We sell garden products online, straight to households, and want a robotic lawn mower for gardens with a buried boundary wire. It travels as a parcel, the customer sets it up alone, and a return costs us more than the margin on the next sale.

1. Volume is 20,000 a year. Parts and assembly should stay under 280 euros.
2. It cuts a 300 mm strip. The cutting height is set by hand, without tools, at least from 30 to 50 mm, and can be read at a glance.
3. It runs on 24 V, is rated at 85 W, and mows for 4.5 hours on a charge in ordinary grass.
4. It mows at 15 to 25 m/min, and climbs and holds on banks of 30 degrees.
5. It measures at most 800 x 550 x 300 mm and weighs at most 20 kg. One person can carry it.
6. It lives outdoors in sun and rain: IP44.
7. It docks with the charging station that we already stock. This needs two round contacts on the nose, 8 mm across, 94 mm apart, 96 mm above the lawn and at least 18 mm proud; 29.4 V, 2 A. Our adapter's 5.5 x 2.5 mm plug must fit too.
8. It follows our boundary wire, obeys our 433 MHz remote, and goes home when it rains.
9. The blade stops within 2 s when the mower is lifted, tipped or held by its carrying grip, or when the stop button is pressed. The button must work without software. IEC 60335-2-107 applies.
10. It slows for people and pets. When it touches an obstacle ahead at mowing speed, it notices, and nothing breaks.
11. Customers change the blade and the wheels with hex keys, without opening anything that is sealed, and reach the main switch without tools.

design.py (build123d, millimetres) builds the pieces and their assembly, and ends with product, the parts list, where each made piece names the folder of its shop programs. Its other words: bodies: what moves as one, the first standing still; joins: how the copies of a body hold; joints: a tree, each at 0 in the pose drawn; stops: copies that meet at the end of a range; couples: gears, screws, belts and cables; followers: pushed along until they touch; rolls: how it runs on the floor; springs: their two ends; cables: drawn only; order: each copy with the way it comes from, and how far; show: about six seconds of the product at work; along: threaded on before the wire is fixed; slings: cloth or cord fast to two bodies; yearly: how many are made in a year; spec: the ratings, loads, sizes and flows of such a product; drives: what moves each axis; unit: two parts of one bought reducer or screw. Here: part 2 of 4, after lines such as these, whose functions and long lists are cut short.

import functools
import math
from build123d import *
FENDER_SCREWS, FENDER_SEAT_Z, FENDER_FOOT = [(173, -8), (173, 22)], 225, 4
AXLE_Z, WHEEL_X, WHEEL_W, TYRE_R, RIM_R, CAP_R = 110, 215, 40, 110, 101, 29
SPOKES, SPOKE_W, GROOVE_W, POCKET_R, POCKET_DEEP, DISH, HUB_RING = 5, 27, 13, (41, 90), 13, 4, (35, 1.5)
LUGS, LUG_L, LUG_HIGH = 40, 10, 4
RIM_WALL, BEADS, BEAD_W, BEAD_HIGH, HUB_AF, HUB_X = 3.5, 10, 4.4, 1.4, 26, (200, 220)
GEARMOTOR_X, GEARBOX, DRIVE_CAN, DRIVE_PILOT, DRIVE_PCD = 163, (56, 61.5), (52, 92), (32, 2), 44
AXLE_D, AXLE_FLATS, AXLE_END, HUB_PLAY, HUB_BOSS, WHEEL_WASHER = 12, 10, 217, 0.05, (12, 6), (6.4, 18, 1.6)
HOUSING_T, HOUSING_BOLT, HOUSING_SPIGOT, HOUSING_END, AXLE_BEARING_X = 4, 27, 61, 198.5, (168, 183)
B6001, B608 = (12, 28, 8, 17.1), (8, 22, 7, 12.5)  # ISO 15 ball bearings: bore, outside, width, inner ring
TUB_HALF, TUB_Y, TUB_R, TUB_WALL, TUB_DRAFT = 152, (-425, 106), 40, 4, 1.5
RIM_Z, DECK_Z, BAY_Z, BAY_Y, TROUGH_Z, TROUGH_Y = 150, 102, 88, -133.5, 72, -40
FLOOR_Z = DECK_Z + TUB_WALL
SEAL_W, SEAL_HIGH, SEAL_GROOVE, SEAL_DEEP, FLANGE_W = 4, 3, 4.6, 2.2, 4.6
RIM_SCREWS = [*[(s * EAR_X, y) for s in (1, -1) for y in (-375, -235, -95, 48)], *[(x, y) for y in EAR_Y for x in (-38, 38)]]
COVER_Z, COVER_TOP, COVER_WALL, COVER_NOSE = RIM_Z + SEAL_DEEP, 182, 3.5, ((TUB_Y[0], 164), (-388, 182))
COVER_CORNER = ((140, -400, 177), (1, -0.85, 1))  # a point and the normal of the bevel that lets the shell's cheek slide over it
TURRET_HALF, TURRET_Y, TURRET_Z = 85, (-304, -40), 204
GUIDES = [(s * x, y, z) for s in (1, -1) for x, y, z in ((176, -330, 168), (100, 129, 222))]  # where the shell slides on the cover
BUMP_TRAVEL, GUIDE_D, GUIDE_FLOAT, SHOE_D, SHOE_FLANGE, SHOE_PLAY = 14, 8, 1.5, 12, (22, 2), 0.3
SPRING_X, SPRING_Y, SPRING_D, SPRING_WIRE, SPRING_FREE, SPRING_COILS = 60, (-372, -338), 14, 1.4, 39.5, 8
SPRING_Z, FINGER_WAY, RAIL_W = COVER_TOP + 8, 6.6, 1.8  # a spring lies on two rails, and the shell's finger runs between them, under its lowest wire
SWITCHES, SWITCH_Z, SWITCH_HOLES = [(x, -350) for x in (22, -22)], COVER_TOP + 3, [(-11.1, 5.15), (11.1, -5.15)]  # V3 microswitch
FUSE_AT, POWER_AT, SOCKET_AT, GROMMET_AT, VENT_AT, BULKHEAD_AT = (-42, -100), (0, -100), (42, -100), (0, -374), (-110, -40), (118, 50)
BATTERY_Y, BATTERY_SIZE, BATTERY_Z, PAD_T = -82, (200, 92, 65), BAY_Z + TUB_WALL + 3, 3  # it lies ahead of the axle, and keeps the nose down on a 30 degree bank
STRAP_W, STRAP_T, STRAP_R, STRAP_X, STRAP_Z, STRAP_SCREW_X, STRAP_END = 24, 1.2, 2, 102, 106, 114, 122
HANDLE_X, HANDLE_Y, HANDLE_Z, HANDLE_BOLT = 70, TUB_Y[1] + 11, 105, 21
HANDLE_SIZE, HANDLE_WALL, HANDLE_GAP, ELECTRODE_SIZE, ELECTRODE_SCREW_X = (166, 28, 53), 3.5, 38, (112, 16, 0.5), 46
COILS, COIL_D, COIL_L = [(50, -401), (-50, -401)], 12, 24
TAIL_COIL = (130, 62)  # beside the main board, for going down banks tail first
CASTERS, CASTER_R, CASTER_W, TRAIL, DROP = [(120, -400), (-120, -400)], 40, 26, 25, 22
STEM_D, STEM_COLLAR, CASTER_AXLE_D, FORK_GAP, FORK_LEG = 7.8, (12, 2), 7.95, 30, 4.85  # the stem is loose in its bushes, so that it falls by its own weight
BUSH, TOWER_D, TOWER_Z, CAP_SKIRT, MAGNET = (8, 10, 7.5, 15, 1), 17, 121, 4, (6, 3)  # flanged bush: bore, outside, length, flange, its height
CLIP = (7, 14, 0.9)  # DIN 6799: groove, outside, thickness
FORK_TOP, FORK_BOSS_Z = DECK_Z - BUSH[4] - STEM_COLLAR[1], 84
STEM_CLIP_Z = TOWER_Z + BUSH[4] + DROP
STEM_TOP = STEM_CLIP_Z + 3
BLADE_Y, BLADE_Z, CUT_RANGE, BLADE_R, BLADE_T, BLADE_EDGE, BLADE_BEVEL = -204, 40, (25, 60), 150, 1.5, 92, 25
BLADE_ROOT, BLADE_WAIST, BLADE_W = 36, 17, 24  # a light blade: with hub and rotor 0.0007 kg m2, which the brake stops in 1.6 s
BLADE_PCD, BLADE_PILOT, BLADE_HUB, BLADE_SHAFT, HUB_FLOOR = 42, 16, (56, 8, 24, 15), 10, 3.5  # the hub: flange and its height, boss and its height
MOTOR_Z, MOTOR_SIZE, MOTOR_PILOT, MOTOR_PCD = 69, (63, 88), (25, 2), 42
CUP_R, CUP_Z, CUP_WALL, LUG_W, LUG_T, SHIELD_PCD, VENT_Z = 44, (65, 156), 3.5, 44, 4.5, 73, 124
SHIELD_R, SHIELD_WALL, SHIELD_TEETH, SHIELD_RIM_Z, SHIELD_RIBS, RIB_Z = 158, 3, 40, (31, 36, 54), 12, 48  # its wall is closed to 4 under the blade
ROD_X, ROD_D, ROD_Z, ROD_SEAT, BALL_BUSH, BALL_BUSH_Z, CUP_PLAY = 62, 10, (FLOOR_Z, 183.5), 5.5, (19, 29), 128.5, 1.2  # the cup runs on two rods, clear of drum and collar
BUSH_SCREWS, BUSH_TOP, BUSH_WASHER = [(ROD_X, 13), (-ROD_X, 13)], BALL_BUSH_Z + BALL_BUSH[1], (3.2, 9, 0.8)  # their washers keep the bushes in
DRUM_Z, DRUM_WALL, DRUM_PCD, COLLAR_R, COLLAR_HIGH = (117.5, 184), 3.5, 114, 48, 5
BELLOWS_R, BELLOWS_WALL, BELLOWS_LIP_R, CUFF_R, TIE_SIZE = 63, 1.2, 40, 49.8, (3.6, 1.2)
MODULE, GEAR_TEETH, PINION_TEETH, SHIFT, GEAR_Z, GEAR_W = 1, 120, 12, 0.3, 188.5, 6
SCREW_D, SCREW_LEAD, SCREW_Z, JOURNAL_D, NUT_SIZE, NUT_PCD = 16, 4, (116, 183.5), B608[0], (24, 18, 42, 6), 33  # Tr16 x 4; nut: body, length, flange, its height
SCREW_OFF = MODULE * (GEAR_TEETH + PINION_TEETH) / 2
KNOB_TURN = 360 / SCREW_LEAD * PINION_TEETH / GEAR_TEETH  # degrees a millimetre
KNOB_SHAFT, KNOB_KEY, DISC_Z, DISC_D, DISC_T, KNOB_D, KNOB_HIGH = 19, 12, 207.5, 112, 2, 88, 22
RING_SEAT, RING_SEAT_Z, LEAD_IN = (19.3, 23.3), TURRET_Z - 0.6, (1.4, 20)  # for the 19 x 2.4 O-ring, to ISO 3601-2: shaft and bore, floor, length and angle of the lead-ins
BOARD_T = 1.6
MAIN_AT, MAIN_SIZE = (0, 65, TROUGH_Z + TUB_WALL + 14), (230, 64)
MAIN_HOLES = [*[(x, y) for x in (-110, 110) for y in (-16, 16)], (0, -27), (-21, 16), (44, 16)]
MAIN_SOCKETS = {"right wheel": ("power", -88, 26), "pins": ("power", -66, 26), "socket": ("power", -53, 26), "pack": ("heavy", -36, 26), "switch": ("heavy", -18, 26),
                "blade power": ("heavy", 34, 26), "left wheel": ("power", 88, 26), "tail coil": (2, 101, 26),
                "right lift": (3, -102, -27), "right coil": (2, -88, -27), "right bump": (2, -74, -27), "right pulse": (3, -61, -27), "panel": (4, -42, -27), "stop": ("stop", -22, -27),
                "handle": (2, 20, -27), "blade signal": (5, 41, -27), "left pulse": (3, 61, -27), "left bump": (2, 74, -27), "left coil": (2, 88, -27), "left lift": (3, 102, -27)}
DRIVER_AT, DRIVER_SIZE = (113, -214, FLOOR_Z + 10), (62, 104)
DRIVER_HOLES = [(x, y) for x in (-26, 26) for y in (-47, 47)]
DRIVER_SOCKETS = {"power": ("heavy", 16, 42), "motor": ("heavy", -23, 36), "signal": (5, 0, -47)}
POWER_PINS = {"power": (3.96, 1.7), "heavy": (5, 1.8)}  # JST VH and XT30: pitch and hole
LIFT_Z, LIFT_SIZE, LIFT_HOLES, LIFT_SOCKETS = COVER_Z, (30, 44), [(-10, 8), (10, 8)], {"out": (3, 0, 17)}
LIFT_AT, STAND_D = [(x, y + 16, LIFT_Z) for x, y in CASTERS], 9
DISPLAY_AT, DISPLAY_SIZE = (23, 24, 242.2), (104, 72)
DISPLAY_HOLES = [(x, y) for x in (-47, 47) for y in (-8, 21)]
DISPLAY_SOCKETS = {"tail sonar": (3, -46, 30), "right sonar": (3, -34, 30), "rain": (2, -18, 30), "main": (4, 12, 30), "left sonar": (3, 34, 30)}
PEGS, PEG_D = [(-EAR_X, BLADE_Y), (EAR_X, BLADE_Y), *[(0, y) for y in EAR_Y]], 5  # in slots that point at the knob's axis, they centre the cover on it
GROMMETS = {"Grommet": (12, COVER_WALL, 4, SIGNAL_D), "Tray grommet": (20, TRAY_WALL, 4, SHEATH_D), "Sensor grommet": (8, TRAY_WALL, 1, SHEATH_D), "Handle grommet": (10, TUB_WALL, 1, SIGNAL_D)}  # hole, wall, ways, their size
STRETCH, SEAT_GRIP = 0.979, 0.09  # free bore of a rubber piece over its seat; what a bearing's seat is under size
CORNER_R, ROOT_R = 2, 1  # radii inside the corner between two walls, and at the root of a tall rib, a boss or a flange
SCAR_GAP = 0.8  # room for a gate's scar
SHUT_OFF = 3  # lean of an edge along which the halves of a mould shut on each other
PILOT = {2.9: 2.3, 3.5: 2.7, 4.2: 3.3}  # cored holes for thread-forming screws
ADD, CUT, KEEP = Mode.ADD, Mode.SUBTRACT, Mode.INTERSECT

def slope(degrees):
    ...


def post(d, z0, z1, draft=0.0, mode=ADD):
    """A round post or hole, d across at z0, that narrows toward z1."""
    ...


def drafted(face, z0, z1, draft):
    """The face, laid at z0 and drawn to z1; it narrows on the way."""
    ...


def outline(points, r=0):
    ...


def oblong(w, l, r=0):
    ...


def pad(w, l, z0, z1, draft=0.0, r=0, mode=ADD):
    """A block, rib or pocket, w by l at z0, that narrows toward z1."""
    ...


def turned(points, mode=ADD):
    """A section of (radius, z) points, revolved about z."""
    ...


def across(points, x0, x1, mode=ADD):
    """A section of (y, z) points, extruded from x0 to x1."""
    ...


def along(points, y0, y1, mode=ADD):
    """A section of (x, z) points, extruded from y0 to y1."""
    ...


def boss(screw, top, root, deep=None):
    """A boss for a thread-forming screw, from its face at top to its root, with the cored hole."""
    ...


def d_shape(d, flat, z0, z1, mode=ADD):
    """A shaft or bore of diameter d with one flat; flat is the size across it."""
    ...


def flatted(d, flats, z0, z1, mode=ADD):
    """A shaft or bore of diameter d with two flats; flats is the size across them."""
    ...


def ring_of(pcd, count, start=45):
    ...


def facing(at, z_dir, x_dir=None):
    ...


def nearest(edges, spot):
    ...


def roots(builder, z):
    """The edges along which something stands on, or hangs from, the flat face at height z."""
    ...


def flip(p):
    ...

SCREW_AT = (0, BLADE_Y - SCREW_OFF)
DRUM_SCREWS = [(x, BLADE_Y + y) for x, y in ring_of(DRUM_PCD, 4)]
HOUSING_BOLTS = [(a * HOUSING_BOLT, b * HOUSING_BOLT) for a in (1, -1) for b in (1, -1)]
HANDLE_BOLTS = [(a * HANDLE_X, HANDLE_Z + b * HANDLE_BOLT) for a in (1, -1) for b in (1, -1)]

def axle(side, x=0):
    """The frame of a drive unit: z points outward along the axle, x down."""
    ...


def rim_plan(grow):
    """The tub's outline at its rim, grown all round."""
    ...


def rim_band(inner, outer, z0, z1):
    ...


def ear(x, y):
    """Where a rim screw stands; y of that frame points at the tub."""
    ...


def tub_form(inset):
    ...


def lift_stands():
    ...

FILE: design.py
def tub_outside():
    with BuildPart() as seats:
        with Locations(*[axle(s) for s in (1, -1)]):
            post(HOUSING_SPIGOT + 7.6, TUB_HALF - 3, GEARMOTOR_X, 0.5)
            with Locations(*HOUSING_BOLTS):
                post(11, TUB_HALF - 3, GEARMOTOR_X, 0.5)
        with Locations(*[facing((x, 0, z), (0, 1, 0)) for x, z in HANDLE_BOLTS]):
            post(10, TUB_Y[1] - 3, HANDLE_Y, 0.7)
    with BuildPart() as form:
        add(tub_form(0))
        add(drafted(rim_plan(FLANGE_W), RIM_Z, RIM_Z - 3, 0))
        fillet(roots(form, RIM_Z - 3), ROOT_R)
        add(seats.solids())
        fillet(form.edges(Select.NEW), ROOT_R)
        add([rim_band(-TUB_WALL, -2, RIM_Z, COVER_Z), rim_band(SEAL_GROOVE - 2, FLANGE_W, RIM_Z, COVER_Z)])  # the seal's groove
        with Locations(*[ear(*at) for at in RIM_SCREWS]):
            post(9.4, RIM_Z, RIM_Z - 15, 1)
            post(9.4, RIM_Z, COVER_Z)
            with Locations((0, 7)):
                pad(3, 10, RIM_Z, RIM_Z - 14, 1)
            post(PILOT[4.2], COVER_Z, COVER_Z - 14.5, mode=CUT)
        with Locations(*[ear(*at) for at in PEGS]):
            with Locations((0, 1.5)):
                pad(9.4, 12, RIM_Z, RIM_Z - 3, r=2)
            turned([(0, RIM_Z), (4, RIM_Z), (4, COVER_Z), (PEG_D / 2, COVER_Z), (PEG_D / 2 - 0.04, COVER_Z + 4), (PEG_D / 2 - 1, COVER_Z + 6), (0, COVER_Z + 6)])
        with Locations((0, BLADE_Y)):
            post(2 * COLLAR_R, DECK_Z, DECK_Z - COLLAR_HIGH, 0.5)  # seat of the bellows
        with Locations(*lift_stands()):
            post(STAND_D, DECK_Z, LIFT_Z, 1)
            post(PILOT[2.9], LIFT_Z, LIFT_Z - 9.5, mode=CUT)
            post(4.6, DECK_Z, LIFT_Z - 12, 0.7, mode=CUT)
    return form.part


def rod_seats(z0, z1):
    """The left rod stands in round seats; the right one may shift across in its own, and follows its bush."""
    with Locations((ROD_X, 0)):
        post(ROD_D + 0.06, z0, z1, mode=CUT)
    with Locations((-ROD_X, 0)):
        pad(ROD_D + 1, ROD_D + 0.06, z0, z1, r=4.9, mode=CUT)


def tub_room():
    floor, bay, back = TROUGH_Z + TUB_WALL, BAY_Z + TUB_WALL, BATTERY_Y + BATTERY_SIZE[1] / 2
    with BuildPart() as fittings:
        for y in (-356, -300, BAY_Y + 2):
            with Locations((0, y)):
                pad(2 * TUB_HALF - 4, 3, DECK_Z - 1, FLOOR_Z + 6, 1)  # ribs across the deck
        for x in (-70, 70):
            with Locations((x, (TUB_Y[0] + BAY_Y + 4) / 2)):
                pad(3, BAY_Y - TUB_Y[0], DECK_Z, FLOOR_Z + 5, 1)
        with Locations((0, BLADE_Y)):
            with Locations((ROD_X, 0), (-ROD_X, 0)):
                post(ROD_D + 7.5, DECK_Z, ROD_Z[0] + ROD_SEAT, 1)
            rod_seats(ROD_Z[0], ROD_Z[0] + ROD_SEAT)
        with Locations(SCREW_AT):
            seat, low = (B608[1] - SEAT_GRIP) / 2, SCREW_Z[0] - B608[2]
            post(B608[1] + 6.4, DECK_Z, SCREW_Z[0], 0.5)
            turned([(0, FLOOR_Z), (seat - 2, FLOOR_Z), (seat - 1.9, low), (seat, low), (seat, SCREW_Z[0] - 0.5), (seat + 0.5, SCREW_Z[0]), (0, SCREW_Z[0])], mode=CUT)
        for x, y in CASTERS:
            with Locations((x * 1.15, y), (x * 0.85, y)):
                pad(22, 3, DECK_Z, TOWER_Z - CAP_SKIRT - 1, 0.7)
            with Locations((x, y - 17)):
                pad(3, 22, DECK_Z, TOWER_Z - CAP_SKIRT - 1, 0.7)
        with Locations(*COILS):
            post(COIL_D + 5, DECK_Z, FLOOR_Z + 12, 0.5)
            post(COIL_D + 0.4, FLOOR_Z + 12, FLOOR_Z, 0.5, mode=CUT)
        with Locations(TAIL_COIL):
            post(COIL_D + 5, floor - 1, floor + 12, 0.5)
            post(COIL_D + 0.4, floor + 12, floor, 0.5, mode=CUT)
        with Locations(*DRUM_SCREWS):
            boss(4.2, DRUM_Z[0], FLOOR_Z - 1)
        for (x, y, z), holes, root in ((MAIN_AT, MAIN_HOLES, floor), (DRIVER_AT, DRIVER_HOLES, FLOOR_Z)):
            with Locations(*[(x + u, y + v) for u, v in holes]):
                boss(2.9, z, root - 0.5)
        with Locations(*lift_stands()):
            post(STAND_D, DECK_Z, LIFT_Z, 1)
        for x in (-80, -30, 30, 80):
            with Locations((x, BATTERY_Y - 1)):
                pad(3.2, BATTERY_SIZE[1] + 4, floor - 1, BATTERY_Z, 0.6)  # the battery lies on these
            with Locations((x, back + 3.2)):
                pad(3.2, 6.4, floor - 1, BATTERY_Z + 12, 0.6)
        with Locations(*[(s * (BATTERY_SIZE[0] / 2 + 2), BATTERY_Y + v) for s in (1, -1) for v in (-28, 28)]):
            pad(3.6, 14, bay - 1, BATTERY_Z + 10, 0.5)
        with Locations(*[(s * STRAP_SCREW_X, BATTERY_Y) for s in (1, -1)]):
            boss(4.2, STRAP_Z, bay - 1)
    with BuildPart() as room:
        add(tub_form(TUB_WALL))
        with Locations((0, BLADE_Y)):
            post(2 * COLLAR_R, DECK_Z, DRUM_Z[0], 0.5, mode=CUT)  # seat of the drum
        fillet(roots(room, FLOOR_Z), CORNER_R)
        with Locations(*CASTERS):
            post(TOWER_D + 0.3, DECK_Z, TOWER_Z, 0.5, mode=CUT)
        fillet(room.edges(Select.NEW), ROOT_R)
        add(fittings.solids(), mode=CUT)
        fillet([e for e in roots(room, FLOOR_Z) if e.is_closed and e.radius < COLLAR_R], ROOT_R)
    return room.part


def tub_bores():
    """Through the floor: what the upper half forms, and what the lower half forms."""
    seat, deep = (BUSH[1] - SEAT_GRIP) / 2, BUSH[2] - BUSH[4] + 0.3
    low, high = DECK_Z + deep, TOWER_Z - deep
    with BuildPart() as upper:
        with Locations((0, BLADE_Y)):
            post(2 * (CUP_R + CUP_PLAY), DRUM_Z[0], DECK_Z - COLLAR_HIGH, 0.5)
        with Locations(*CASTERS):
            turned([(0, low), (seat - 0.4, low), (seat - 0.3, high), (seat, high), (seat, TOWER_Z - 0.4), (seat + 0.4, TOWER_Z), (0, TOWER_Z)])
    with BuildPart() as lower:
        with Locations(*CASTERS):
            turned([(0, DECK_Z), (seat + 0.4, DECK_Z), (seat, DECK_Z + 0.4), (seat, low), (0, low)])
    return upper.solids(), lower.solids()


def tub_side_holes():
    """What the slides form: the bores for the drive units, the screw holes, and the way for the handle's lead."""
    with BuildPart() as holes:
        with Locations(*[axle(s) for s in (1, -1)]):
            post(HOUSING_SPIGOT + 0.4, GEARMOTOR_X, TUB_HALF - 8, 0.6)
            post(HOUSING_SPIGOT + 4.2, GEARMOTOR_X, GEARMOTOR_X - 1.2)  # for the O-ring
            with Locations(*HOUSING_BOLTS):
                post(PILOT[4.2], GEARMOTOR_X, GEARMOTOR_X - 13)
        with Locations(*[facing((x, 0, z), (0, 1, 0)) for x, z in HANDLE_BOLTS]):
            post(PILOT[4.2], HANDLE_Y, HANDLE_Y - 13)
        with Locations(facing((HANDLE_X, 0, HANDLE_Z), (0, 1, 0))):
            post(GROMMETS["Handle grommet"][0] + 0.1, TUB_Y[1], TUB_Y[1] - 7, 0.6)
    return holes.solids()


def make_chassis_tub():
    upper, lower = tub_bores()
    with BuildPart() as tub:
        add(tub_outside())
        add(tub_room(), mode=CUT)
        add([*upper, *lower, *tub_side_holes()], mode=CUT)
    return tub.part


def make_rim_seal():
    middle = SEAL_GROOVE / 2 - 2
    with BuildPart() as seal:
        add(rim_band(middle - SEAL_W / 2, middle + SEAL_W / 2, 0, SEAL_HIGH))
    return seal.part


def cover_form(inset):
    (y0, z0), (y1, z1) = COVER_NOSE
    with BuildPart() as form:
        add(drafted(rim_plan(-inset), COVER_Z, COVER_TOP - inset, 2))
        lean = Vector(0, z0 - z1, y1 - y0).normalized()
        split(bisect_by=Plane(Vector(0, y0, z0) - lean * inset, z_dir=lean), keep=Keep.BOTTOM)
        fillet(nearest(form.edges(), (0, y1, z1)), 20 - inset)
        fillet(nearest(form.edges(), (0, TUB_Y[1], COVER_TOP)), CORNER_R + COVER_WALL - inset)  # it runs on all round the roof
        spot, out = Vector(COVER_CORNER[0]), Vector(COVER_CORNER[1]).normalized()
        for side in (Vector, flip):
            split(bisect_by=Plane(side(spot - out * inset), z_dir=side(out)), keep=Keep.BOTTOM)
        with Locations((0, sum(TURRET_Y) / 2)):
            pad(2 * (TURRET_HALF + 1 - inset), TURRET_Y[1] - TURRET_Y[0] + 2 - 2 * inset, COVER_TOP - 5, TURRET_Z - inset, 2, r=16 - inset)
        fillet(form.edges().group_by(Axis.Z)[-1], CORNER_R + COVER_WALL - inset)
        fillet(roots(form, COVER_TOP - inset), CORNER_R + inset)
    return form.part


def switch_screws():
    return [(x + u, y + v) for x, y in SWITCHES for u, v in SWITCH_HOLES]


def towers():
    """The hollow towers round the cover: their frame, size along and across its wall, and top. Four carry the shell, two the fenders."""
    wide, long = SHOE_FLANGE[0] + 10, SHOE_FLANGE[0] + BUMP_TRAVEL + 10
    (x, first), (_, last) = FENDER_SCREWS
    return [*[(ear(u, v + BUMP_TRAVEL / 2), *((long, wide) if abs(u) > TUB_HALF else (wide, long)), z) for u, v, z in GUIDES],
            *[(ear(s * (x + 2), (first + last) / 2), last - first + 20, 30, FENDER_SEAT_Z) for s in (1, -1)]]


def fender_screws():
    return [(s * x, y) for s in (1, -1) for x, y in FENDER_SCREWS]


def cover_outside():
    top = COVER_Z + COVER_WALL
    with BuildPart() as form:
        add(cover_form(0))
        add(drafted(rim_plan(FLANGE_W), COVER_Z, top, 2))
        fillet(roots(form, top), ROOT_R)
        with Locations(*[ear(*at) * Location((0, 1)) for at in RIM_SCREWS + PEGS]):
            pad(13, 18, COVER_Z, top, 2, r=5.5)
        for frame, w, l, z in towers():
            with Locations(frame):
                pad(w, l, COVER_Z, z, 1, r=10)
                with Locations((0, l / 2 + 3)):
                    pad(w, 28, COVER_Z, top, 2)
                    with Locations((9 - w / 2, 0), (w / 2 - 9, 0)):
                        pad(3, 14, COVER_Z, min(z, COVER_TOP - 4) - 3, 0.7)
            fillet([e for e in form.edges(Select.NEW) if e.center().Z > COVER_Z + 0.5], ROOT_R)
        with Locations(*fender_screws()):
            post(6.6, FENDER_SEAT_Z, FENDER_SEAT_Z + 1.2)
        with Locations((0, BLADE_Y)):
            post(KNOB_SHAFT + 10, TURRET_Z, DISC_Z - 0.5)
            with Locations(Location((0, -DISC_D / 2 - 6), 180)):
                add(drafted(outline([(0, -5), (4, 4), (-4, 4)], 0.8), TURRET_Z, DISC_Z + DISC_T, 2))  # the index that the disc is read by
        with Locations(*switch_screws()):
            post(6.4, COVER_TOP, SWITCH_Z)
        for s in (1, -1):
            with Locations((s * SPRING_X, sum(SPRING_Y) / 2)):
                long, edge = SPRING_Y[1] - SPRING_Y[0], COVER_TOP + SPRING_D + 1
                rail = SPRING_Z - math.sqrt(SPRING_D ** 2 - FINGER_WAY ** 2) / 2
                pad(SPRING_D + 6, long + 5.8, COVER_TOP, edge, 1, r=1)
                with Locations((0, -0.15)):
                    pad(SPRING_D + 0.9, long + 0.57, edge, COVER_TOP, 0.5, mode=CUT)
                with Locations((0, -long / 2 - 1)):
                    pad(FINGER_WAY, 6, edge, COVER_TOP, 0.5, mode=CUT)  # the shell's finger passes here
                with GridLocations(FINGER_WAY + RAIL_W, 0, 2, 1):
                    pad(RAIL_W, long + 2, COVER_TOP, rail, 1)
    return form.part


def cover_room():
    with BuildPart() as room:
        add(cover_form(COVER_WALL))
        for frame, w, l, z in towers():
            with Locations(frame):
                pad(w - 6, l - 6, COVER_Z, z - COVER_WALL, 1, r=7)
        with Locations(*fender_screws()):
            post(9, FENDER_SEAT_Z, FENDER_SEAT_Z - 15.5, 1, mode=CUT)
        with Locations(*switch_screws()):
            post(6.6, COVER_TOP, COVER_TOP - 8.5, 1, mode=CUT)
        with Locations(SCREW_AT):
            post(10.4, TURRET_Z, GEAR_Z + GEAR_W + 1.2, 1, mode=CUT)  # keeps the pinion on its shaft
            post(5.4, GEAR_Z, TURRET_Z - COVER_WALL, 1)
        with Locations(*[(0, y) for y in (-334, -315)]):
            pad(2 * TUB_HALF - 4, 2.4, COVER_TOP - 1, COVER_TOP - 11, 1, mode=CUT)
    return room.part


def cover_windows():
    with BuildPart() as windows:
        with Locations(*RIM_SCREWS):
            pad(5.2, 6.6, COVER_Z + COVER_WALL, COVER_Z, 1, r=2.5)  # cover and tub shrink and warm differently
        with Locations(*[ear(*at) for at in PEGS]):
            pad(PEG_D + 0.3, PEG_D + 3, COVER_Z + COVER_WALL, COVER_Z, 1, r=2.4)
        for x, y, z in GUIDES:  # the left slots guide, the front ones stop; elsewhere the shoes float
            with Locations((x, y + BUMP_TRAVEL / 2)):
                pad(SHOE_D + 0.4 + 2 * GUIDE_FLOAT * (x < 0), SHOE_D + BUMP_TRAVEL + 0.08 + 2 * GUIDE_FLOAT * (y > 0), z, z - COVER_WALL, 0.6, r=5.5)
        with Locations(*fender_screws()):
            post(PILOT[4.2], FENDER_SEAT_Z + 1.2, FENDER_SEAT_Z - 13)
        with Locations((0, BLADE_Y)):
            post(RING_SEAT[0] + 1, TURRET_Z, TURRET_Z - COVER_WALL, 1)
            (long, angle), seat, mouth = LEAD_IN, RING_SEAT[1] / 2, DISC_Z - 0.5
            turned([(0, RING_SEAT_Z), (seat, RING_SEAT_Z), (seat, mouth - long), (seat + long * slope(angle), mouth), (0, mouth)])  # for the O-ring
        for at, d in ((FUSE_AT, 12.3), (POWER_AT, 20.2), (SOCKET_AT, 12.3)):
            with Locations(at):
                post(d, TURRET_Z, TURRET_Z - COVER_WALL, 0.6)
        for at, d in ((GROMMET_AT, GROMMETS["Grommet"][0]), (VENT_AT, 12.3), (BULKHEAD_AT, 20.3)):
            with Locations(at):
                post(d, COVER_TOP, COVER_TOP - COVER_WALL, 0.6)
        with Locations(*switch_screws()):
            post(PILOT[2.9], SWITCH_Z, SWITCH_Z - 9.5)
    return windows.solids()


def make_inner_cover():
    with BuildPart() as cover:
        add(cover_outside())
        add(cover_room().solids(), mode=CUT)
        add(cover_windows(), mode=CUT)
    return cover.part


def handle_room():
    """The handle is drawn with z pointing rearward. This is its hollow, and the gap for the fingers."""
    w, h, long = HANDLE_SIZE
    gap = HANDLE_X - 13
    neck = gap - (HANDLE_GAP - 6) * slope(SHUT_OFF)
    with BuildPart() as room:
        pad(w - 2 * HANDLE_WALL, h - 2 * HANDLE_WALL, 0, long - HANDLE_WALL, 1.5, r=4)
        fillet(room.edges().group_by(Axis.Z)[-1], CORNER_R)
        with Locations(*[(s * ELECTRODE_SCREW_X, 0) for s in (1, -1)]):
            post(6.8, long, HANDLE_GAP + 2, 0.7, mode=CUT)
            post(PILOT[2.9], HANDLE_GAP + 2, long - HANDLE_WALL)
        with Locations(*[(x, 0) for x in range(-32, 33, 16)]):
            pad(2.4, h, long, HANDLE_GAP + 2, 0.7, mode=CUT)  # the electrode lies on these
        fillet([e for e in room.edges(Select.NEW) if e.center().Z > HANDLE_GAP + 3], ROOT_R)
        along([(-gap, 0), (gap, 0), (neck, HANDLE_GAP - 6), (gap - 6, HANDLE_GAP), (6 - gap, HANDLE_GAP), (-neck, HANDLE_GAP - 6)], -60, 60)
    return room.part


def make_handle():
    w, h, long = HANDLE_SIZE
    with BuildPart() as handle:
        pad(w, h, 0, long, 1.5, r=4 + HANDLE_WALL)
        fillet(handle.edges().group_by(Axis.Z)[-1], CORNER_R + HANDLE_WALL)
        with Locations(*[(s * HANDLE_X, 0) for s in (1, -1)]):
            pad(20, 2 * HANDLE_BOLT + 14, 0, 4, 2, r=6)
        fillet([e for e in handle.edges(Select.NEW) if e.center().Z > 0.5 and abs(e.center().Y) < h / 2], CORNER_R)
        with Locations(*[(x, z - HANDLE_Z) for x, z in HANDLE_BOLTS]):
            post(4.6, 4, 0, 1, mode=CUT)
        add(handle_room(), mode=CUT)
    return handle.part


def make_handle_electrode():
    with BuildPart() as strip:
        pad(*ELECTRODE_SIZE[:2], 0, ELECTRODE_SIZE[2], r=3)
        with Locations(*[(s * ELECTRODE_SCREW_X, 0) for s in (1, -1)]):
            post(3.2, 0, 1, mode=CUT)
    return strip.part


STRAP_TOP = BATTERY_Z + BATTERY_SIZE[2] + 0.7 * PAD_T  # its underside; the pad is squeezed by 30%


def make_battery_strap():
    high, t = STRAP_TOP - STRAP_Z, STRAP_T
    with BuildPart() as strap:
        half = [(STRAP_X, high), (STRAP_X, 0), (STRAP_END, 0), (STRAP_END, t), (STRAP_X + t, t), (STRAP_X + t, high + t)]
        along([*half, *[(-x, z) for x, z in half[::-1]]], -STRAP_W / 2, STRAP_W / 2)
        for corners, r in (((half[0], half[4]), STRAP_R), ((half[1], half[5]), STRAP_R + t)):
            fillet([e for e in strap.edges().filter_by(Axis.Y) if any(math.dist((abs(e.center().X), e.center().Z), c) < 0.01 for c in corners)], r)
        with Locations(*[(s * STRAP_SCREW_X, 0) for s in (1, -1)]):
            post(4.6, 0, t, mode=CUT)
    return strap.part


def make_battery_pad():
    with BuildPart() as foam:
        pad(BATTERY_SIZE[0] - 20, STRAP_W, 0, PAD_T, r=2)
    return foam.part


# ---- Drive unit and wheel. z runs outward along the axle.
def housing_bores():
    """The motor's side, and the wheel's side, where one bore takes both bearings and the seal"""
    seat, shoulder = (B6001[1] - SEAT_GRIP) / 2, AXLE_BEARING_X[0] - GEARMOTOR_X
    end, pilot = HOUSING_END - GEARMOTOR_X, DRIVE_PILOT[0] / 2 + 0.1
    return ([(0, 0), (pilot + 0.4, 0), (pilot + 0.05, 0.4), (pilot, 2.3), (seat - 1.4, 2.3), (seat - 1.5, shoulder), (0, shoulder)],
            [(0, shoulder), (seat, shoulder), (seat, end - 0.5), (seat + 0.5, end), (0, end)])


def make_bearing_housing():
    end, side = HOUSING_END - GEARMOTOR_X, 2 * HOUSING_BOLT + 15
    with BuildPart() as housing:
        pad(side, side, 0, HOUSING_T, 1, r=7)
        post(B6001[1] + 6.8, HOUSING_T, end, 0.6)
        turned([(GEARBOX[0] / 2 + 0.2, 0), (HOUSING_SPIGOT / 2, 0), (HOUSING_SPIGOT / 2, -2.4), (HOUSING_SPIGOT / 2 - 0.5, -3), (GEARBOX[0] / 2 + 0.2, -3)])
        with PolarLocations(0, 4):
            add(drafted(oblong(side / 2 - 16, 3).moved(Location((side / 4 + 7, 0))), HOUSING_T, end - 8, 0.7).split(Plane((side / 2 - 1, 0, HOUSING_T + 1), z_dir=(1, 0, 0.75)), Keep.BOTTOM))
        for profile in housing_bores():
            turned(profile, mode=CUT)
        with Locations(*HOUSING_BOLTS):
            post(4.6, HOUSING_T, 0, 1, mode=CUT)
        with Locations(*ring_of(DRIVE_PCD, 4)):
            post(5.5, HOUSING_T, 0, 1, mode=CUT)
    return housing.part


def hexagon(af):
    return outline(ring_of(af / math.cos(math.pi / 6), 6, 0), 1.5)


def make_drive_hub():
    """The shaft's end seats on the floor of its bore, and the screw's washer on its boss, so that no plastic is in the clamp"""
    long, (d, high) = HUB_X[1] - HUB_X[0], HUB_BOSS
    with BuildPart() as hub:
        add(drafted(hexagon(HUB_AF), 0, long, 0))
        post(d, long, long + high)
        flatted(AXLE_D + HUB_PLAY, AXLE_FLATS + HUB_PLAY, 0, AXLE_END - HUB_X[0], mode=CUT)
        post(6.4, 0, long + high, mode=CUT)
    return hub.part


def spoke_pocket(grow, z0, z1):
    """The pocket between two spokes; it narrows from z0 down to z1."""
    rims = []
    for z, inset in ((z0, 0), (z1, (z0 - z1) * slope(13))):
        inner, outer, half = POCKET_R[0] + inset - grow, POCKET_R[1] - inset + grow, SPOKE_W / 2 + inset - grow
        corner = lambda r, s: Vector(r, 0, z).rotate(Axis.Z, s * (180 / SPOKES - math.degrees(math.asin(half / r))))
        face = Face(Wire([*(Edge.make_three_point_arc(corner(r, -1), (r, 0, z), corner(r, 1)) for r in (inner, outer)), *(Edge.make_line(corner(inner, s), corner(outer, s)) for s in (1, -1))]))
        rims.append(face.fillet_2d(3 + grow, face.vertices()).outer_wire())
    pocket = Solid.make_loft(rims, ruled=True)
    return pocket.fillet(CORNER_R + grow, pocket.faces().sort_by(Axis.Z)[0].edges())


@functools.cache
def rim_room():
    """The back of the rim, less the hub's socket and its ribs"""
    face, seat, web, mouth = WHEEL_W / 2, HUB_X[1] - WHEEL_X, WHEEL_W / 2 - 5.5, HUB_X[0] - WHEEL_X + 1
    crown, bore, hub = face - DISH + HUB_RING[1] - 3.2, RIM_R - RIM_WALL, HUB_AF / 2 + 5.25
    corners = [(bore - 0.4, face - RIM_WALL + 1), (POCKET_R[1], web), (POCKET_R[0], web - DISH), (HUB_RING[0], crown), (CAP_R + 3.1, crown), (CAP_R + 2.9, seat - SCAR_GAP),
               (CAP_R - 5, seat - SCAR_GAP), (CAP_R - 7, seat), (hub, seat)]
    section = outline([(r, 0, z) for r, z in [(0, -face), (bore, -face), *corners, (hub - 0.2, mouth), (0, mouth)]])
    with BuildPart() as room:
        revolve(section.fillet_2d(RIM_WALL / 2, [v for v in section.vertices() if v.Z > 0]), Axis.Z)
        with PolarLocations(0, SPOKES, 180 / SPOKES):
            add(spoke_pocket(3, face, face - POCKET_DEEP - RIM_WALL), mode=CUT)
        fillet([e for e in room.edges(Select.NEW) if e.center().Z > seat + 3], ROOT_R)
        with PolarLocations((HUB_AF / 2 + RIM_R) / 2, SPOKES):
            pad(RIM_R - HUB_AF / 2 - 4, 2.9, face - 2, -6, 0.6, mode=CUT)
        fillet([e for e in room.edges(Select.NEW) if e.center().Z > -5], ROOT_R)
        add(drafted(hexagon(HUB_AF + 0.1), seat, -face, -0.5))
    return room.part


def beads(r, mode=ADD):
    """Short beads round the rim, which key the tyre"""
    section = outline([(r + out, 0, s * (BEAD_W / 2 - 0.3 * out)) for s in (1, -1) for out in (-1, BEAD_HIGH)[::s]])
    with PolarLocations(0, BEADS, -4):
        add(Solid.revolve(section, 8, Axis.Z), mode=mode)


def make_rim():
    face, seat, (inner, outer), (ring, proud) = WHEEL_W / 2, HUB_X[1] - WHEEL_X, POCKET_R, HUB_RING
    low = face - DISH
    with BuildPart() as rim:
        turned([(0, -face), (RIM_R - 1, -face), (RIM_R, 1 - face), (RIM_R + 0.2, 0), (RIM_R, face - 1), (RIM_R - 1, face), (outer + 2, face),
                (inner - 2, low), (ring + proud, low), (ring, low + proud), (0, low + proud)])
        beads(RIM_R)
        with PolarLocations(0, SPOKES, 180 / SPOKES):
            add(spoke_pocket(0, face, face - POCKET_DEEP), mode=CUT)
        with PolarLocations((inner + outer) / 2, SPOKES):
            with Locations(Location((0, 0, face - DISH / 2), (0, -math.degrees(math.atan2(DISH, outer - inner + 4)), 0))):
                pad(outer - inner + 0.7, GROOVE_W + 0.7, 1, -3, 20, r=2.8, mode=CUT)
        floor, groove = seat + 3, seat + 3 - SCAR_GAP  # the cap's hub stands on the floor, and its skirt with the gate's scar over a round groove
        turned([(0, floor), (CAP_R - 6, floor), (CAP_R - 4, groove), (CAP_R + 0.2, groove), (CAP_R + 0.4, face), (0, face)], mode=CUT)
        fillet(nearest(rim.edges(), (-CAP_R, 0, groove)), ROOT_R)
        add(rim_room(), mode=CUT)
        post(HUB_BOSS[0] + 0.3, seat + 3, seat, mode=CUT)
    return rim.part


def make_tyre():
    base, inner, outer = TYRE_R - LUG_HIGH, -WHEEL_W / 2, WHEEL_W / 2 - 1
    with BuildPart() as tyre:
        bore = STRETCH * RIM_R
        turned([(bore, inner), (bore, outer), (base, outer), (base, inner)])
        beads(bore, CUT)
        lug = [(base - 1, -LUG_L / 2 - 0.6), (TYRE_R - 0.1, -LUG_L / 2 + 0.6), (TYRE_R - 0.1, LUG_L / 2 - 0.6), (base - 1, LUG_L / 2 + 0.6)]
        for start, end in ((0, outer), (180 / LUGS, inner)):
            with PolarLocations(0, LUGS, start):
                add(drafted(outline(lug), 0, end, 0))
    return tyre.part


def make_hub_cap():
    """Its hub stands on the floor of the rim's recess."""
    bore, well, edge = HUB_BOSS[0] / 2 + 0.15, WHEEL_WASHER[1] / 2 + 0.4, 7.5
    dome = lambda r, under=0: (r, edge + 2.5 * (1 - (r / CAP_R) ** 2) - under)
    with BuildPart() as cap:
        with BuildSketch(Plane.XZ):
            with BuildLine():
                Polyline(dome(20), dome(19.3, 0.6), dome(18.6))
                ThreePointArc(dome(18.6), dome(15), dome(well + 1))
                Polyline(dome(well + 1), dome(well + 0.2, 0.8), (well, 3), (bore, 3), (bore, 0), (well + 2.2, 0), dome(well + 2.5, 2.7), dome(19.3, 2.7), dome(CAP_R - 2.1, 2.7),
                         (CAP_R - 2, 0), (CAP_R, 0), dome(CAP_R - 0.1, 0.9), dome(CAP_R - 1))
                ThreePointArc(dome(CAP_R - 1), dome(24), dome(20))
            make_face()
        revolve(axis=Axis.Z)
    return cap.part


# ---- Casters. The fork and stem are drawn about the swivel axis, at their height in the mower.
def fork_gap():
    with BuildPart() as gap:
        along([(-FORK_GAP / 2 - 0.6, 20), (FORK_GAP / 2 + 0.6, 20), (FORK_GAP / 2 - 0.2, FORK_TOP - 6.5), (FORK_GAP / 2 - 2, FORK_TOP - 4.5), (2 - FORK_GAP / 2, FORK_TOP - 4.5), (0.2 - FORK_GAP / 2, FORK_TOP - 6.5)], -50, 70)
        post(STEM_D + 8, FORK_TOP, FORK_BOSS_Z, 1, mode=CUT)
        pad(FORK_GAP + 4, 3, FORK_TOP, FORK_BOSS_Z + 2, 1, mode=CUT)
    return gap.part


def make_caster_fork():
    with BuildPart() as fork:
        side = outline([(-13, FORK_TOP - 0.6), (-13, FORK_BOSS_Z - 4), (TRAIL - 8, CASTER_R - 10), (TRAIL + 11, CASTER_R - 10), (TRAIL + 11, CASTER_R + 8), (16, FORK_TOP - 0.6)], 4)
        with Locations(facing((0, 0, 0), (1, 0, 0), (0, 1, 0))):
            add([drafted(side, 0, s * (FORK_GAP / 2 + FORK_LEG), 0.7) for s in (1, -1)])
        post(STEM_COLLAR[0] + 6, FORK_TOP - 2, FORK_TOP)  # the collar's seat, with room for the gate beside it
        add(fork_gap(), mode=CUT)
        post(STEM_D - 0.05, FORK_TOP, FORK_BOSS_Z, mode=CUT)
        with Locations(facing((0, TRAIL, CASTER_R), (-1, 0, 0))):
            face = FORK_GAP / 2 + FORK_LEG
            post(17, face - 1, face + 5.5, 0.7)
            add(drafted(outline(ring_of(10.02 * 1.155, 6, 30)), face + 5.5, face, 0.5), mode=CUT)  # the nut is pressed in here
        with Locations(*[facing((0, TRAIL, CASTER_R), (s, 0, 0)) for s in (1, -1)]):
            post(CASTER_AXLE_D + 0.25, FORK_GAP / 2 + FORK_LEG, 0, 0.6, mode=CUT)
    return fork.part


def stem_profile(groove=True):
    r, collar, clip = STEM_D / 2, STEM_COLLAR[0] / 2, [(STEM_D / 2, STEM_CLIP_Z), (CLIP[0] / 2, STEM_CLIP_Z), (CLIP[0] / 2, STEM_CLIP_Z + CLIP[2] + 0.05), (STEM_D / 2, STEM_CLIP_Z + CLIP[2] + 0.05)]
    return [(0, FORK_BOSS_Z), (r - 0.6, FORK_BOSS_Z), (r, FORK_BOSS_Z + 1), (r, FORK_TOP), (collar, FORK_TOP), (collar, FORK_TOP + STEM_COLLAR[1]), (r, FORK_TOP + STEM_COLLAR[1]), *clip * groove, (r, STEM_TOP - 0.5), (r - 0.5, STEM_TOP), (0, STEM_TOP)]


def make_caster_stem():
    with BuildPart() as stem:
        turned(stem_profile())
    return stem.part


def make_stem_cap():
    """It is stretched over the tower, and doesn't touch the stem, which must fall by its own weight. The lift board keeps it on."""
    grip, bore, low, top = 0.96 * TOWER_D / 2, CLIP[1] / 2 + 1, TOWER_Z - CAP_SKIRT, LIFT_Z - 0.3
    with BuildPart() as cap:
        turned([(grip + 0.6, low), (grip + 2.2, low), (bore + 1.5, top - 1), (bore + 0.5, top), (0, top), (0, top - 1.2), (bore - 0.4, top - 1.2), (grip, TOWER_Z), (grip, low + 0.6)])
    return cap.part


AXLE_GRIP = FORK_GAP + 2 * FORK_LEG + 0.3


def make_caster_axle():
    """A shoulder screw. The nut seats on the end of its shoulder, which is longer than the fork is wide, so that the fork isn't pinched"""
    r, end = CASTER_AXLE_D / 2, AXLE_GRIP + 11
    with BuildPart() as screw:
        turned([(0, -5.5), (5.9, -5.5), (6.5, -4.9), (6.5, 0), (r, 0), (r, AXLE_GRIP), (3, AXLE_GRIP), (3, end - 0.7), (2.3, end), (0, end)])
        add(drafted(outline(ring_of(4 * 1.155, 6)), -5.5, -3, 0), mode=CUT)
    return screw.part


def make_caster_wheel():
    hub, side = FORK_GAP / 2, CASTER_W / 2
    with BuildPart() as wheel:
        half = [(4.15, 0), (4.3, hub), (6.9, hub), (7.1, 1.7), (7.6, 1.2), (CASTER_R - 3.9, 1.2), (CASTER_R - 3.4, 1.7), (CASTER_R - 3.2, side), (CASTER_R - 1.6, side), (CASTER_R - 0.7, side - 1.5), (CASTER_R - 0.2, side / 2), (CASTER_R, 0)]
        turned([*half, *[(r, -z) for r, z in half[-2:0:-1]]])
        with PolarLocations((CASTER_R + 3) / 2, 6):
            for s in (1, -1):
                pad(CASTER_R - 8, 2, 0, s * (side - 3), 1)
    return wheel.part


# ---- Cutting unit. Its pieces are drawn about the blade's axis, at their height in the mower.
BLADE_SCREWS, BLADE_SHAFT_END = [(BLADE_PCD / 2, 0), (-BLADE_PCD / 2, 0)], BLADE_Z + BLADE_T + HUB_FLOOR - MOTOR_Z
SHIELD_GATE = ring_of(SHIELD_PCD - 4, 4)[0]


def lug_plan(grow):
    """The cup's lug, which carries the nut."""
    half = LUG_W / 2 + grow
    points = [(half, 0), (half, -SCREW_OFF), (0, -SCREW_OFF - half), (-half, -SCREW_OFF), (-half, 0)]
    return Face(Wire([Edge.make_three_point_arc(*points[1:4]), *(Edge.make_line(points[i], points[j]) for i, j in ((3, 4), (4, 0), (0, 1)))]))


def cup_room():
    with BuildPart() as room:
        post(2 * (CUP_R - CUP_WALL), CUP_Z[1], MOTOR_Z, 0.5)
        fillet(room.edges().sort_by(Axis.Z)[0], CORNER_R)
        with Locations(*ring_of(SHIELD_PCD, 4, 0)):
            post(9, MOTOR_Z, MOTOR_Z + 11, 1, mode=CUT)
        post(MOTOR_PILOT[0] + 0.2, MOTOR_Z, MOTOR_Z - MOTOR_PILOT[1])
        post(BLADE_SHAFT + 5, MOTOR_Z, CUP_Z[0])
        with Locations(*ring_of(MOTOR_PCD, 4)):
            post(5.5, MOTOR_Z, CUP_Z[0], 1)
        with Locations((0, CUP_R)):
            pad(44, 24, CUP_Z[1], VENT_Z, SHUT_OFF, r=3)  # way for the motor's cooling air
    return room.part

def bush_seats():
    """Drafted bores with six crush ribs each, for the linear bushes, and the holes for their screws."""
    r, top = BALL_BUSH[0] / 2, CUP_Z[1]
    with BuildPart() as seats:
        with Locations((ROD_X, 0), (-ROD_X, 0)):
            post(2 * r + 0.7, top, BALL_BUSH_Z, 0.5)
            with PolarLocations(r + 1 - SEAT_GRIP / 2, 6):
                post(2, BALL_BUSH_Z, top - 1, mode=CUT)
            post(ROD_D + 4, BALL_BUSH_Z, BALL_BUSH_Z - 1.5)
        with Locations(*BUSH_SCREWS):
            post(PILOT[2.9] + 0.1, BUSH_TOP, BUSH_TOP - 10, 0.55)
    return seats.solids()


def make_motor_cup():
    low, top = CUP_Z
    rest = DRUM_Z[0] + BLADE_Z - CUT_RANGE[0]
    with BuildPart() as cup:
        post(2 * CUP_R, top, low, 0.5)
        add(drafted(lug_plan(0), top, top - LUG_T, 1))
        fillet(nearest(cup.edges(), (0, -CUP_R, top - LUG_T)), CORNER_R)
        with Locations(*[(s * (LUG_W / 2 - 3.2), -48) for s in (1, -1)]):  # gussets; their feet are the lower stop
            add(drafted(oblong(3.4, 28), top - 1, rest, 0.7).split(Plane((0, -14, top - LUG_T - 2.5), z_dir=(0, 1, 0.85)), Keep.TOP))
        fillet([e for e in cup.edges(Select.NEW) if e.center().Z > rest + 1], ROOT_R)
        for s in (1, -1):
            with Locations((s * ROD_X, 0)):
                post(BALL_BUSH[0] + 6.4, top, BALL_BUSH_Z - 1.5, 0.5)
            with Locations(*[(s * (ROD_X - 13), y) for y in (-8, 8)]):
                pad(17, 3.2, top, rest + 1, 0.6)
            fillet([e for e in cup.edges(Select.NEW) if e.length > 10 and rest + 5 < e.center().Z < top - 1], ROOT_R)
        with Locations(*BUSH_SCREWS):
            post(6.2, top, BUSH_TOP)
            post(6.2, top, BUSH_TOP - 11.5, 1)
        add(bush_seats(), mode=CUT)
        post(29, low, low - 7, 1)
        fillet(roots(cup, low), ROOT_R)
        post(21.9, low - 7, low, mode=CUT)  # seat of the shaft seal
        add(cup_room(), mode=CUT)
        with Locations(*ring_of(SHIELD_PCD, 4, 0)):
            post(PILOT[3.5] + 0.1, low, low + 12, 0.55, mode=CUT)
        with Locations(SHIELD_GATE):
            post(6, low, low + 0.5, 10, mode=CUT)  # room for the scar of the shield's sprue
        with Locations((0, -SCREW_OFF)):
            post(NUT_SIZE[0] + 0.6, top - LUG_T, top, -0.7, mode=CUT)
            with Locations(*ring_of(NUT_PCD, 4)):
                post(4.6, top - LUG_T, top, -1, mode=CUT)
    return cup.part


def drum_form(grow, z0, z1):
    spread = grow + (CUP_Z[1] + CUT_RANGE[1] - BLADE_Z - z0) * slope(0.5)
    ear, inset = BALL_BUSH[0] + 6.4 + 2 * spread, CUP_PLAY + DRUM_WALL - grow
    with BuildSketch() as lobes:
        Circle(CUP_R + spread)
        add(lug_plan(spread))
        RectangleRounded(2 * ROD_X + ear, 2 * (BUSH_SCREWS[0][1] + spread) + BUSH_WASHER[1], ear / 2 - 4)
        fillet([v for v in lobes.vertices() if abs(math.hypot(v.X, v.Y) - CUP_R - spread) < 0.01], CORNER_R + inset)
    with BuildPart() as form:
        add(drafted(lobes.face(), z0, z1, 0.5))
        fillet(form.edges().group_by(Axis.Z)[-1], CORNER_R + DRUM_WALL - inset)
    return form.part


def drum_room():
    low, top = DRUM_Z
    with BuildPart() as fittings:
        with Locations(*[(s * (CUP_R - 5), 22) for s in (1, -1)]):
            pad(12, 3, top, CUP_Z[1] + CUT_RANGE[1] - BLADE_Z, 1)  # upper stops
        with Locations((ROD_X, 0), (-ROD_X, 0)):
            post(ROD_D + 7, top, top - ROD_SEAT, 1)
        rod_seats(top - ROD_SEAT, top)
    with BuildPart() as room:
        add(drum_form(CUP_PLAY, low - 3, top))
        post(2 * COLLAR_R + 0.1, low - 3, low)
        with Locations((0, CUP_R + 3)):
            add(drafted(outline([(-17, -16), (17, -16), (33, 16), (-33, 16)]), low - 3, top - 5, SHUT_OFF))  # way for the motor's cooling air and its leads
        add(fittings.solids(), mode=CUT)
    return room.part


def drum_windows():
    low, top = DRUM_Z
    with BuildPart() as windows:
        with PolarLocations(24, 4, 45):
            post(16, top + DRUM_WALL + 1, top, 1)  # the warm air leaves here
        with Locations((0, -SCREW_OFF)):
            post(JOURNAL_D + 0.25, top + DRUM_WALL + 0.5, top, 0.6)
        with Locations(*ring_of(DRUM_PCD, 4)):
            post(4.6, low + 3, low, 1)
    return windows.solids()


def make_guide_drum():
    low, top = DRUM_Z
    roof = top + DRUM_WALL
    with BuildPart() as drum:
        add(drum_form(CUP_PLAY + DRUM_WALL, low, roof))
        post(2 * COLLAR_R + 6, low - 2.5, low)
        post(2 * COLLAR_R + 6, low, low + 3)
        with PolarLocations(DRUM_PCD / 2 - 3, 4, 45):
            pad(18, 20, low, low + 3, r=5)
            with Locations((-2, -7), (-2, 7)):
                add(drafted(oblong(14, 2.6), low + 3, low + 30, 0.7).split(Plane((6, 0, low + 3), z_dir=(1, 0, 0.45)), Keep.BOTTOM))
        post(KNOB_SHAFT + 7, roof, GEAR_Z)
        post(KNOB_KEY, GEAR_Z, GEAR_Z + 11, 0.5)  # the gear's pivot
        post(KNOB_KEY - 6, top, GEAR_Z + 8, 1, mode=CUT)
        with Locations((0, -SCREW_OFF)):
            post(JOURNAL_D + 6, roof, roof + 0.5)
        add(drum_room(), mode=CUT)
        add(drum_windows(), mode=CUT)
    return drum.part


def teeth(count, shift, backlash=0.16):
    """The outline of a spur gear with a pressure angle of 20 degrees and a tooth on +x."""
    pitch, angle = MODULE * count / 2, math.radians(20)
    base, root, tip = pitch * math.cos(angle), pitch + MODULE * (shift - 1.25), pitch + MODULE * (shift + 1)
    involute = lambda a: math.tan(a) - a
    thick = MODULE * (math.pi / 2 + 2 * shift * math.tan(angle)) - backlash / 2
    half = lambda r: thick / (2 * pitch) + involute(angle) - involute(math.acos(min(base / r, 1)))
    radii, edges = (root, (max(root, base) + tip) / 2, tip), []
    for k in range(count):
        at = lambda r, s, n=k: Vector(r, 0).rotate(Axis.Z, 360 * n / count + s * math.degrees(half(r)))
        edges += [Edge.make_three_point_arc(*(at(r, -1) for r in radii)), Edge.make_line(at(tip, -1), at(tip, 1)),
                  Edge.make_three_point_arc(*(at(r, 1) for r in radii[::-1])), Edge.make_line(at(root, 1), at(root, -1, k + 1))]
    return Face(Wire(edges))


def make_height_gear():
    top, pitch, shaft, (long, angle) = GEAR_Z + GEAR_W, MODULE * GEAR_TEETH / 2, RING_SEAT[0] / 2, LEAD_IN
    with BuildPart() as gear:
        add(drafted(teeth(GEAR_TEETH, -SHIFT), GEAR_Z, top, 0))
        turned([(KNOB_SHAFT / 2, GEAR_Z), (pitch - 4.5, GEAR_Z), (pitch - 4.7, top - 3), (KNOB_SHAFT / 2 + 0.2, top - 3)], mode=CUT)
        turned([(0, top), (shaft + 0.1, top), (shaft, DISC_Z - long), (shaft - long * slope(angle), DISC_Z), (0, DISC_Z)])  # with a lead-in for the O-ring
        fillet([e for e in gear.edges().filter_by(GeomType.CIRCLE) if e.center().Z > TURRET_Z], 0.3)
        with PolarLocations(KNOB_SHAFT / 2 + 1, 6):
            pad(6, 2.4, top, TURRET_Z - COVER_WALL - 0.5, 1)  # these keep the gear under the cover
        pad(KNOB_KEY, KNOB_KEY, DISC_Z, DISC_Z + 8, 0.5, r=1)
        with PolarLocations(5.2, 4, 45):
            post(1.8, DISC_Z + 8, DISC_Z - 1, mode=CUT)  # cores out the square's corners
        post(KNOB_KEY + 0.25, GEAR_Z, DISC_Z - 5, 0.5, mode=CUT)
        post(PILOT[4.2], DISC_Z + 8, DISC_Z - 2.7, mode=CUT)  # blind, so that no water follows the screw
    return gear.part


def make_pinion():
    with BuildPart() as pinion:
        add(drafted(teeth(PINION_TEETH, SHIFT), 0, GEAR_W + 1, 0))
        d_shape(5.91, 4.91, 0, GEAR_W + 1, mode=CUT)
    return pinion.part


def strokes(number):
    """The strokes of a two-digit number: how far up and right of its middle each lies, its height and its width"""
    bars = {"a": (2.3, 0), "b": (1.15, 1.3), "c": (-1.15, 1.3), "d": (-2.3, 0), "e": (-1.15, -1.3), "f": (1.15, -1.3), "g": (0, 0)}
    digits = {"0": "abcdef", "2": "abdeg", "3": "abcdg", "4": "bcfg", "5": "acdfg", "6": "acdefg"}
    placed = [(*bars[bar], aside) for digit, aside in zip(str(number), (-2.3, 2.3)) for bar in digits[digit]]
    return [(up, right + aside, *((3.2, 0.9) if right else (0.9, 3.5))) for up, right, aside in placed]


def make_marked_disc():
    with BuildPart() as disc:
        post(DISC_D, 0, DISC_T)
        post(KNOB_KEY + 10, DISC_T, DISC_T + SCAR_GAP, 5)  # the knob's hub stands here, so that the gate scars on its skirt and on the gear's square touch nothing
        pad(KNOB_KEY + 0.2, KNOB_KEY + 0.2, 0, DISC_T + SCAR_GAP, r=1, mode=CUT)
        for height in range(CUT_RANGE[0], CUT_RANGE[1] + 1):  # a tick each millimetre, a broad one with its figure each five
            turn = -90 - (height - BLADE_Z) * KNOB_TURN
            with PolarLocations(DISC_D / 2 - 2.25, 1, turn):
                pad(2.5, 1 if height % 5 else 2, DISC_T, DISC_T - 0.4, mode=CUT)
            with PolarLocations(DISC_D / 2 - 6.95, 1, turn):
                for up, right, high, wide in [] if height % 5 else strokes(height):
                    with Locations((-up, right)):  # upright for someone at the nose
                        pad(high, wide, DISC_T, DISC_T - 0.4, mode=CUT)
    return disc.part


def knob_room():
    with BuildPart() as room:
        turned([(KNOB_KEY / 2 + 4.4, 0), (KNOB_D / 2 - 3, 0), (KNOB_D / 2 - 3.6, KNOB_HIGH - 4.5), (KNOB_D / 2 - 5, KNOB_HIGH - 3), (KNOB_KEY / 2 + 4.8, KNOB_HIGH - 3)])
        with PolarLocations(KNOB_D / 4 + 3, 4, 45):
            pad(KNOB_D / 2 - 10, 2, KNOB_HIGH - 2, 8, 0.7, mode=CUT)
        pad(KNOB_KEY + 0.15, KNOB_KEY + 0.15, 0, 6.3, 0.5, r=1)
    return room.part


def make_height_knob():
    with BuildPart() as knob:
        post(KNOB_D, 0, KNOB_HIGH, 2)
        fillet(knob.edges().sort_by(Axis.Z)[-1], 3)
        with PolarLocations(KNOB_D / 2 - 0.6, 18):
            post(4.6, 0, KNOB_HIGH - 4, 2.5)  # ribs for the fingers
        post(KNOB_KEY + 3.6, KNOB_HIGH, 9.3, 1, mode=CUT)
        post(4.6, 9.3, 6.3, mode=CUT)
        add(knob_room().solids(), mode=CUT)
    return knob.part


def bellows_line(grow):
    low, top = -BELLOWS_WALL / 2, DECK_Z - CUP_Z[0]
    fold, r = (top - COLLAR_HIGH - low) / 4, COLLAR_R + BELLOWS_WALL / 2
    line = [(BELLOWS_LIP_R, low), *[((r, BELLOWS_R)[k % 2], low + k * fold) for k in range(5)], (r, top)]
    normals = [Vector(b[1] - a[1], a[0] - b[0]).normalized() for a, b in zip(line, line[1:])]
    return [(p[0] + grow * (m + n).X / (1 + m.dot(n)), p[1] + grow * (m + n).Y / (1 + m.dot(n))) for p, m, n in zip(line, [normals[0], *normals], [*normals, normals[-1]])]


def make_bellows():
    """Its lip is clamped between cup and shield, and seals them; its cuff is tied to the tub's collar."""
    top, lip = DECK_Z - CUP_Z[0], BELLOWS_LIP_R
    with BuildPart() as bellows:
        turned([*bellows_line(BELLOWS_WALL / 2), *bellows_line(-BELLOWS_WALL / 2)[::-1]])
        turned([(lip + 0.4, 0), (lip + 2.4, 0), (lip + 1.8, 0.35), (lip + 1, 0.35)])  # sealing bead
        turned([(COLLAR_R - 0.35, top), (CUFF_R, top), (CUFF_R, top - COLLAR_HIGH + 0.5), (COLLAR_R - 0.35, top - COLLAR_HIGH + 0.5)])
    return bellows.part


def make_blade_shield():
    top, (tooth, rim, edge), w = CUP_Z[0] - BELLOWS_WALL, SHIELD_RIM_Z, SHIELD_WALL
    with BuildPart() as shield:
        turned([(29, RIB_Z + 4), (31.2, RIB_Z + 4), (31.4, top - w), (BELLOWS_R, top - w), (SHIELD_R - 2, edge - w), (SHIELD_R, edge - w - 2), (SHIELD_R + 0.15, rim), (SHIELD_R + 0.4, tooth),
                (SHIELD_R + w, tooth), (SHIELD_R + w + 0.2, rim), (SHIELD_R + w - 0.1, edge - 3.5), (SHIELD_R - 0.5, edge), (BELLOWS_R, top), (BELLOWS_LIP_R - 0.2, top), (BELLOWS_LIP_R - 0.3, CUP_Z[0]),
                (28.85, CUP_Z[0])])
        rib = drafted(oblong(SHIELD_R - 30, 2.6).moved(Location((SHIELD_R / 2 + 16, 0))), top, RIB_Z, 1)
        with PolarLocations(0, SHIELD_RIBS, 180 / SHIELD_RIBS):
            add(rib.split(Plane((BELLOWS_R, 0, top - w / 2), z_dir=(top - edge + 1, 0, SHIELD_R - BELLOWS_R)), Keep.BOTTOM) & drafted(oblong(400, 9), 0, top - 1, 0))
        with PolarLocations(0, SHIELD_TEETH):
            across([(-5, rim), (5, rim), (7, tooth - 1), (-7, tooth - 1)], SHIELD_R - 5, SHIELD_R + 8, mode=CUT)
        with Locations(*ring_of(SHIELD_PCD, 4, 0)):
            post(4, top - w, CUP_Z[0], 1, mode=CUT)
    return shield.part


def make_blade_hub():
    """It stands on the blade, at z = 0. A screw in the end of the motor's shaft draws the floor of the bore against that end."""
    flange, thick, neck, high = BLADE_HUB
    bore = BLADE_SHAFT / 2
    with BuildPart() as hub:
        turned([(2.75, -BLADE_T), (BLADE_PILOT / 2 - 0.5, -BLADE_T), (BLADE_PILOT / 2, 0.5 - BLADE_T), (BLADE_PILOT / 2, 0), (flange / 2, 0), (flange / 2, thick - 0.5), (flange / 2 - 0.5, thick),
                (neck / 2, thick), (neck / 2, high - 0.5), (neck / 2 - 0.5, high), (bore + 0.3, high), (bore, high - 0.3), (bore, HUB_FLOOR), (2.75, HUB_FLOOR)])
        with Locations(*BLADE_SCREWS):
            post(5, 0, thick, mode=CUT)
        with Locations(facing((0, 0, (thick + high) / 2), (1, 0, 0))):
            post(4, 0, neck, mode=CUT)
    return hub.part


def blade_outline():
    """Corners (x, y, radius) of the two arms. The cutting edges stand proud of the waist."""
    tip = math.floor(math.sqrt(BLADE_R ** 2 - BLADE_W ** 2 / 4) * 2) / 2
    side = [(BLADE_PCD / 2 + 7, BLADE_ROOT / 2, 30), (BLADE_EDGE - 10, BLADE_WAIST / 2, 10), (BLADE_EDGE, BLADE_W / 2, 1), (tip, BLADE_W / 2, 1)]
    arm = [*[(x, -y, r) for x, y, r in side], *side[::-1]]
    return [(s * x, s * y, r) for s in (1, -1) for x, y, r in arm]


def make_blade():
    """All four edges are ground, so that it cuts whichever way up it is fitted."""
    corners, run = blade_outline(), BLADE_T / slope(BLADE_BEVEL)
    with BuildPart() as blade:
        with BuildSketch() as bar:
            add(outline([c[:2] for c in corners]))
            for radius in {c[2] for c in corners}:
                fillet([v for v in bar.vertices() if any(r == radius and math.dist((v.X, v.Y), (x, y)) < 0.01 for x, y, r in corners)], radius)
            Circle(BLADE_PILOT / 2 + 0.1, mode=CUT)
            with Locations(*BLADE_SCREWS):
                Circle(2.7, mode=CUT)
        extrude(amount=BLADE_T)
        with PolarLocations(0, 2):
            for s in (1, -1):
                across([(s * BLADE_W / 2, 0), (s * BLADE_W / 2, BLADE_T), (s * (BLADE_W / 2 - run), BLADE_T)], BLADE_EDGE - 10, BLADE_R + 2, mode=CUT)
    return blade.part


def make_bumper_spring():
    """At its fitted length"""
    return make_ring(SPRING_D - 2 * SPRING_WIRE, SPRING_D, SPRING_Y[1] - SPRING_Y[0])


# ---- Boards, bare
def bare_board(size, holes, plugs):
    with BuildPart() as board:
        pad(*size, 0, BOARD_T, r=2)
        with Locations(*holes):
            post(3.2, 0, BOARD_T, mode=CUT)
        for kind, x, y in plugs.values():
            if kind in POWER_PINS:
                pitch, d = POWER_PINS[kind]
                with Locations((x - pitch / 2, y), (x + pitch / 2, y)):
                    post(d, 0, BOARD_T, mode=CUT)
    return board.part


def make_main_board():
    return bare_board(MAIN_SIZE, MAIN_HOLES, MAIN_SOCKETS)


def make_blade_board():
    return bare_board(DRIVER_SIZE, DRIVER_HOLES, DRIVER_SOCKETS)


def make_lift_board():
    return bare_board(LIFT_SIZE, LIFT_HOLES, LIFT_SOCKETS)


def make_display_board():
    return bare_board(DISPLAY_SIZE, DISPLAY_HOLES, DISPLAY_SOCKETS)


# ---- Bought parts, to their catalogue sizes
def make_tapping_screw(d, long):
    head, high = 1.9 * d, 0.83 * d
    with BuildPart() as screw:
        turned([(0, -long), (0.1 * d, -long), (d / 2, 0.8 * d - long), (d / 2, 0), (head / 2, 0), (head / 2, 0.58 * high), (0.33 * head, high), (0, high)])
        with PolarLocations(0, 2, angular_range=180):
            pad(d, 0.22 * d, high, 0.46 * high, mode=CUT)
    return screw.part


def make_machine_screw(d, long, head, high, key, crown=0.9):
    """ISO 4762 with a crown of 0.9, ISO 7380 with one of 0.45."""
    with BuildPart() as screw:
        shoulder = [(head / 2, 0.9 * high)] if crown > 0.5 else [(head / 2, 0.15 * high), (0.45 * head, 0.4 * high)]
        turned([(0, -long), (0.38 * d, -long), (d / 2, 0.12 * d - long), (d / 2, 0), (head / 2, 0), *shoulder, (crown * head / 2, high), (0, high)])
        add(drafted(outline(ring_of(key * 1.155, 6)), high, 0.45 * high, 0), mode=CUT)
    return screw.part
